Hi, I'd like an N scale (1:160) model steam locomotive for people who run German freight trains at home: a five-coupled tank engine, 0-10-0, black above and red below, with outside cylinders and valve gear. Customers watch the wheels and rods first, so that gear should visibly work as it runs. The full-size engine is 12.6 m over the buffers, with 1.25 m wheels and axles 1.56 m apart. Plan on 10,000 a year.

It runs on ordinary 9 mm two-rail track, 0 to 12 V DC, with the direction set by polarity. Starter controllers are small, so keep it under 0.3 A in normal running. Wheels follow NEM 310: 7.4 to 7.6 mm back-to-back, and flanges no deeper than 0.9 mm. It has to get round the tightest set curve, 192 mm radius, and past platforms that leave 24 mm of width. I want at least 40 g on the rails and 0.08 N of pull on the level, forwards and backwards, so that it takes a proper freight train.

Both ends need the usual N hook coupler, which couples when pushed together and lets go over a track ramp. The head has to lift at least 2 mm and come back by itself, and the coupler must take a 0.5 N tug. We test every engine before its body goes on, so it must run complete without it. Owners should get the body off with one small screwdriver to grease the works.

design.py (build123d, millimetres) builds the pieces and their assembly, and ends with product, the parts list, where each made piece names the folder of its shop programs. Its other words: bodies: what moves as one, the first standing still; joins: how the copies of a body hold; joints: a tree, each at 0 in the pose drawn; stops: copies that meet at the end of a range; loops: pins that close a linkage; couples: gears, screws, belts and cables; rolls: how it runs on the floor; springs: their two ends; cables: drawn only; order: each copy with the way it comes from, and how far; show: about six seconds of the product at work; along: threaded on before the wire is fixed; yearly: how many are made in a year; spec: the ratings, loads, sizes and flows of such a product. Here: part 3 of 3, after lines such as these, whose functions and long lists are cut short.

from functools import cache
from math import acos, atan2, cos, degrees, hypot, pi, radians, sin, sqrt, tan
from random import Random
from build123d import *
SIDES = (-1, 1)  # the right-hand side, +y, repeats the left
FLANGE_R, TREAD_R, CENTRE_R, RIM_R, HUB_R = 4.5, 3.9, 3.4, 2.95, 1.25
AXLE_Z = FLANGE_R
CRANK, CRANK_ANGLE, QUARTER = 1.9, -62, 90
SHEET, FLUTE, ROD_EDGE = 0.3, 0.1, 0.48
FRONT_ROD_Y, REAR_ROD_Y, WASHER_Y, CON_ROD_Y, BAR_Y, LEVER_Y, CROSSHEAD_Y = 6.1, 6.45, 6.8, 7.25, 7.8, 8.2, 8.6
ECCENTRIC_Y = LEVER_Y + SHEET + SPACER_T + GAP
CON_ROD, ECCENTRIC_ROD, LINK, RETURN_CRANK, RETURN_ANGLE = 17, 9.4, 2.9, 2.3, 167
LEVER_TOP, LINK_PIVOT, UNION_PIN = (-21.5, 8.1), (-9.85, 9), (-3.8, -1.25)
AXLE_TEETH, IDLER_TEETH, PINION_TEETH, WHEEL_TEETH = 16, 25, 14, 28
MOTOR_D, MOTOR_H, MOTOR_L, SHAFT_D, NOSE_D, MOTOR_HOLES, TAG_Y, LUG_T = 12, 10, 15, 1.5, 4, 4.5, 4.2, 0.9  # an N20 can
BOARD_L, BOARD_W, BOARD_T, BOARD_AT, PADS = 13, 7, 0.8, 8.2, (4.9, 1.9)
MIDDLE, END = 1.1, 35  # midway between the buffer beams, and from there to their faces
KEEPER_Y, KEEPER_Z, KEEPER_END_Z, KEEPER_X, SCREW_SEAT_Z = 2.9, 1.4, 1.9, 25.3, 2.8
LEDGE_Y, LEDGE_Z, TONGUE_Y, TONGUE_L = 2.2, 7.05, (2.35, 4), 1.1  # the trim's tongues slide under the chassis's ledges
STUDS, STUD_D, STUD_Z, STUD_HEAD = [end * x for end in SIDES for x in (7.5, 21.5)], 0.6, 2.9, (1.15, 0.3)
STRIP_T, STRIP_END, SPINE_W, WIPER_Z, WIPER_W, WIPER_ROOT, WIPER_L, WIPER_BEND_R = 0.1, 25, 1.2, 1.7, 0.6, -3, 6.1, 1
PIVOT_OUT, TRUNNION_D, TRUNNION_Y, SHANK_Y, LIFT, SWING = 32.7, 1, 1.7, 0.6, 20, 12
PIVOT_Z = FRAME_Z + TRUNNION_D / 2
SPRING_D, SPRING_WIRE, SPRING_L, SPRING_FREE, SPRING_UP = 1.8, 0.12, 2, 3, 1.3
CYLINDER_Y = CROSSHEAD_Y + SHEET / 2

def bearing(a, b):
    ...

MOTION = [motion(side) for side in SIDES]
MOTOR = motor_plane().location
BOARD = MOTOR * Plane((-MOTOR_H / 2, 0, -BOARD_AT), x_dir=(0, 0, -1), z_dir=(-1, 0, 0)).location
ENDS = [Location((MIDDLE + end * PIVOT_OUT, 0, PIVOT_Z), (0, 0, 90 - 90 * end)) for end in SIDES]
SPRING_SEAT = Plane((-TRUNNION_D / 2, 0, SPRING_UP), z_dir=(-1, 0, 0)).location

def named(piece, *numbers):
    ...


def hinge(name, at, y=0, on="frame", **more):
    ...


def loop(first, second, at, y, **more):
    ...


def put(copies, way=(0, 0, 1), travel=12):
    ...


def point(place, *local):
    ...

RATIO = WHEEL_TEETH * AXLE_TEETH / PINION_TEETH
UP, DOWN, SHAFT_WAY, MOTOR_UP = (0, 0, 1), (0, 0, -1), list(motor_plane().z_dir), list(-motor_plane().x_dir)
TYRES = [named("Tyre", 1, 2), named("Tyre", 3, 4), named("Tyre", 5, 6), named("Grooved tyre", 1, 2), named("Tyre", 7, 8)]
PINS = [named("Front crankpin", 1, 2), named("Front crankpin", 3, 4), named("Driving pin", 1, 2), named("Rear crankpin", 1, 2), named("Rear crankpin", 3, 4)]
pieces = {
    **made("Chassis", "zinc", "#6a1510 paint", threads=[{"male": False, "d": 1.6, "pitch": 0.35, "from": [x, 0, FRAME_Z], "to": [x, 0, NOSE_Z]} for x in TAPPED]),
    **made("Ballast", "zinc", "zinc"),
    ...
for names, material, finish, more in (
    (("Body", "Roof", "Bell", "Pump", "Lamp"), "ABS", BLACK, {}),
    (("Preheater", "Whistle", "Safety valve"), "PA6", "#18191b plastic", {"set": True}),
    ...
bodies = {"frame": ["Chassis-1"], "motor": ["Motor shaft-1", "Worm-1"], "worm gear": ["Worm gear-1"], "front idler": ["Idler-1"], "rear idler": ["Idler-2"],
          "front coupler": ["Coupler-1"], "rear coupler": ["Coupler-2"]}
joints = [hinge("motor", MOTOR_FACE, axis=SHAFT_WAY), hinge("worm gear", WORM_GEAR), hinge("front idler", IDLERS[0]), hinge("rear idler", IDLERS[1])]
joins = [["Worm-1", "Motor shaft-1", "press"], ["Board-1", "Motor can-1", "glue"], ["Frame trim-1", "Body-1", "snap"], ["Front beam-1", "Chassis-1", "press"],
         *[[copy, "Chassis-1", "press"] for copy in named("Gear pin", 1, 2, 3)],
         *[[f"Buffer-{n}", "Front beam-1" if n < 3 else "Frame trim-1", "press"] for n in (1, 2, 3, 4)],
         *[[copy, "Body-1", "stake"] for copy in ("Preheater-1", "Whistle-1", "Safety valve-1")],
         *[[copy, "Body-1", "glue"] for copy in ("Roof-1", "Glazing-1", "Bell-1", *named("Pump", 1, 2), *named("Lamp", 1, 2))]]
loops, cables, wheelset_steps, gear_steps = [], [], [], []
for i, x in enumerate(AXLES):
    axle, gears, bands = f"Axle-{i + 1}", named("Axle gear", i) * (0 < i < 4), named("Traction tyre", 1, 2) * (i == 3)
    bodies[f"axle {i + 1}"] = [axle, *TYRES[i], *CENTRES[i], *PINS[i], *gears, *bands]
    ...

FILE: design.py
for n, (m, hand) in enumerate(zip(MOTION, ("left", "right")), 1):
    side, out, back = m["side"], (0, m["side"], 0), (0, -m["side"], 0)
    front, rear, con, eccentric, crank, link, lever, crosshead, bar, wrist, sleeve, pin, washer = (f"{piece}-{n}" for piece in (
        "Front rod", "Rear rod", "Connecting rod", "Eccentric rod", "Return crank", "Expansion link", "Combination lever", "Crosshead", "Slide bar", "Wrist pin", "Wrist sleeve", "Driving pin", "Rod washer"))
    top_rivet, pivot_rivet, union_rivet = named("Rivet", 3 * n - 2, 3 * n - 1, 3 * n)
    foot_rivet, crank_rivet = named("Eccentric rivet", 2 * n - 1, 2 * n)
    guide_rivet, spacers = f"Guide rivet-{n}", named("Spacer", 2 * n - 1, 2 * n, 4 + n)
    own = lambda part: f"{hand} {part}"
    bodies["axle 3"] += [crank, crank_rivet, spacers[1], washer]
    bodies |= {own("front rod"): [front], own("rear rod"): [rear], own("connecting rod"): [con, wrist, sleeve], own("eccentric rod"): [eccentric], own("link"): [link, foot_rivet, spacers[0]],
               own("lever"): [lever], own("crosshead"): [crosshead, guide_rivet, union_rivet, spacers[2]]}
    # The loops bound the swing of rods, link and lever, so their hinges have no range of their own
    joints += [hinge(own(part), m[at], side * (y + SHEET / 2), "axle 3") for part, at, y in (
        ("front rod", "pin", FRONT_ROD_Y), ("rear rod", "pin", REAR_ROD_Y), ("connecting rod", "pin", CON_ROD_Y), ("eccentric rod", "eccentric", ECCENTRIC_Y))]
    joints += [hinge(own("link"), LINK_PIVOT, side * (LEVER_Y + SHEET / 2)), hinge(own("lever"), LEVER_TOP, side * (LEVER_Y + SHEET / 2)),
               {"name": own("crosshead"), "type": "slide", "on": "frame", "moves": own("crosshead"), "at": [m["wrist"][0], side * CYLINDER_Y, AXLE_Z], "axis": [1, 0, 0],
                "range": [end * CRANK - CON_ROD - m["wrist"][0] for end in SIDES]}]
    slot = radians(bearing(LEVER_TOP, m["union"]))
    loops += [loop(own(part), f"axle {i + 1}", m["cranks"][i], side * (y + SHEET / 2)) for part, y, axles in (("front rod", FRONT_ROD_Y, (1, 0)), ("rear rod", REAR_ROD_Y, (3, 4))) for i in axles]
    loops += [loop(own("connecting rod"), own("crosshead"), m["wrist"], side * CYLINDER_Y), loop(own("eccentric rod"), own("link"), m["foot"], side * (ECCENTRIC_Y + SHEET / 2)),
              loop(own("lever"), own("crosshead"), m["union"], side * (LEVER_Y + SHEET / 2), type="slot", along=[cos(slot), 0, sin(slot)])]
    joins += [[a, b, "stake"] for a, b in ((pin, crank), (top_rivet, bar), (pivot_rivet, bar), (foot_rivet, link), (union_rivet, crosshead), (guide_rivet, crosshead),
                                           (crank_rivet, crank), (wrist, con), ("Keeper-1", f"Pickup-{n}"))]
    joins += [[bar, holder, "press"] for holder in ("Cylinder block-1", "Valve gear bracket-1")]
    gear_steps += [put([front], out, 4), put([rear], out, 4), put([PINS[i][n - 1] for i in (0, 1, 3, 4)], out, 4),
                   {"group": own("valve gear"), "steps": [
                       {"put": [crank, bar]}, *[put([copy], back, 5) for copy in (pin, con, washer)], *[put(layer, out, 5) for layer in ([lever, link], [sleeve], spacers, [crosshead, eccentric])],
                       put([wrist, top_rivet, pivot_rivet, foot_rivet, crank_rivet], out, 2), put([guide_rivet, union_rivet], back, 1.5)]},
                   put([f"@{own('valve gear')}"], out, 6)]
    track_pad, motor_pad = (point(BOARD, end * PADS[0], side * PADS[1], BOARD_T) for end in SIDES)
    cables += [{"d": 0.4, "finish": "black plastic", "through": [
                   ["frame", [STRIP_END - 0.7, side * (KEEPER_Y + STRIP_T), STUD_Z], [0.5, side, 0.3]], ["frame", [27, side * 6.6, 8], [0, 0, 1]], ["frame", [25, side * 6.6, 15], [-0.3, 0, 1]],
                   ["frame", [22.5, side * 4.6, 20.6], [-0.3, -side, 0.5]], ["frame", track_pad, [-0.3, -side, -0.5]]]},
               {"d": 0.4, "finish": "red plastic", "through": [
                   ["frame", motor_pad, [1, side * 0.6, 0.2]], ["frame", [33.7, side * 3.9, 14.8], [0.1, 0, -1]], ["frame", point(MOTOR, -2.2, -side * TAG_Y, -MOTOR_L - 0.8), [-0.3, 0, -1]]]}]

COUPLERS = [("front coupler", "Coupler-1", "Coupler spring-1"), ("rear coupler", "Coupler-2", "Coupler spring-2")]
# A coupler lifts (turn) and swings (tilt). Its spring seats T and tail together 0.2 further out, where they rock on their edges
joints += [hinge(body, (MIDDLE + end * PIVOT_OUT, PIVOT_Z), type="ball", axis=[0, -end, 0], range={"turn": [0, LIFT], "tilt": [-SWING, SWING], "lean": [-2, 2]})
           for (body, _, _), end in zip(COUPLERS, SIDES)]
COUPLER_STOPS = [("turn", 0, "Keeper-1"), ("turn", LIFT, "Chassis-1"), ("tilt", -SWING, "Chassis-1"), ("tilt", SWING, "Chassis-1")]

product = {
    "name": "N scale 0-10-0 tank locomotive",
    "yearly": 10000,
    "pieces": pieces,
    "bodies": bodies,
    "joins": joins,
    "joints": joints,
    "loops": loops,
    "stops": [{"joint": f"{body}.{way}", "at": at, "between": [coupler, stop]} for body, coupler, _ in COUPLERS for way, at, stop in COUPLER_STOPS],
    "couples": [
        {"follows": "worm gear", "drive": "motor", "ratio": 1 / WHEEL_TEETH, "between": ["Worm gear-1", "Worm-1"]},
        {"follows": "rear idler", "drive": "worm gear", "ratio": -PINION_TEETH / IDLER_TEETH, "between": ["Idler-2", "Worm gear-1"]},
        {"follows": "axle 4", "drive": "rear idler", "ratio": -IDLER_TEETH / AXLE_TEETH, "between": ["Axle gear-3", "Idler-2"]},
        {"follows": "axle 3", "drive": "rear idler", "ratio": -IDLER_TEETH / AXLE_TEETH, "between": ["Axle gear-2", "Idler-2"]},
        {"follows": "front idler", "drive": "axle 3", "ratio": -AXLE_TEETH / IDLER_TEETH, "between": ["Idler-1", "Axle gear-2"]},
        {"follows": "axle 2", "drive": "front idler", "ratio": -IDLER_TEETH / AXLE_TEETH, "between": ["Axle gear-1", "Idler-1"]},
    ],
    "rolls": {"along": [-1, 0, 0], "wheels": [[f"axle {i}", left] for i, (left, _) in enumerate(TYRES, 1)], "driven_by": "axle 3"},
    "springs": [{"copy": spring, "from": ["frame", point(end * SPRING_SEAT, 0, 0, SPRING_L)], "to": [body, point(end * SPRING_SEAT, 0, 0, 0)]} for (body, _, spring), end in zip(COUPLERS, ENDS)],
    "cables": cables,

    "order": [
        {"put": ["Chassis-1"]},
        put(named("Idler", 1, 2)), put(["Worm gear-1"]), put(named("Gear pin", 1, 2, 3), (0, -1, 0), 8),
        *wheelset_steps,
        *[step for body, coupler, spring in COUPLERS for step in (
            {"group": body, "steps": [{"put": [coupler]}, put([spring], (1 if coupler[-1] == "1" else -1, 0, 0), 3)]}, put([f"@{body}"], DOWN, 8))],
        {"group": "keeper", "steps": [{"put": ["Keeper-1"]}, *[{"put": [f"Pickup-{n}"], "path": [[0, side * 1.3, 0], [0, 0, 8]]} for n, side in enumerate(SIDES, 1)]]},
        put(["@keeper"], DOWN), put(named("Keeper screw", 1, 2), DOWN, 6),
        *gear_steps,
        put(["Valve gear bracket-1"]), put(["Cylinder block-1"], (-1, 0, 0), 15),
        {"group": "motor", "steps": [{"put": ["Motor can-1", "Motor shaft-1"]}, put(["Worm-1"], SHAFT_WAY, 6)]},
        put(["@motor"], MOTOR_UP, 20), put(named("Motor screw", 1, 2), SHAFT_WAY, 5), put(["Board-1"], MOTOR_UP, 5),
        put(["Front beam-1"]), {"put": ["Frame trim-1"], "path": [[TONGUE_L + 0.2, 0, 0], [0, 0, 20]]},
        put(named("Buffer", 1, 2), (-1, 0, 0), 4), put(named("Buffer", 3, 4), (1, 0, 0), 4),
        put(["Ballast-1"]), put(["Ballast screw-1"], UP, 16),
        {"group": "body", "steps": [{"put": ["Body-1"]}, put(["Glazing-1"], DOWN), put(["Roof-1"], UP, 6),
                                    put(["Preheater-1", "Bell-1", "Whistle-1", "Safety valve-1", *named("Pump", 1, 2), *named("Lamp", 1, 2)], UP, 20)]},
        put(["@body"], UP, 20), put(["Body screw-1"], DOWN),
    ],
    "show": [{"move": {"motor": -2 * 360 * RATIO}, "seconds": 4, "steady": True},
             *[{"move": {f"{body}.{way}": to for body, _, _ in COUPLERS}, "seconds": 0.5} for way, to in (("turn", LIFT), ("turn", 0), ("tilt", SWING), ("tilt", 0))]],
    "spec": {"size": [85.8, 21.5, 28], "grams": 46, "volts": 12, "watts": 1,
             "work": [{"drive": "motor", "by": "motor", "out": "axle 3", "travel": 360 / RATIO, "newtons": 0.08 * TREAD_R, "rated": 0.4}],
             "loads": [{"on": "Coupler-2", "newtons": 0.5, "way": [1, 0, 0]}]},
}
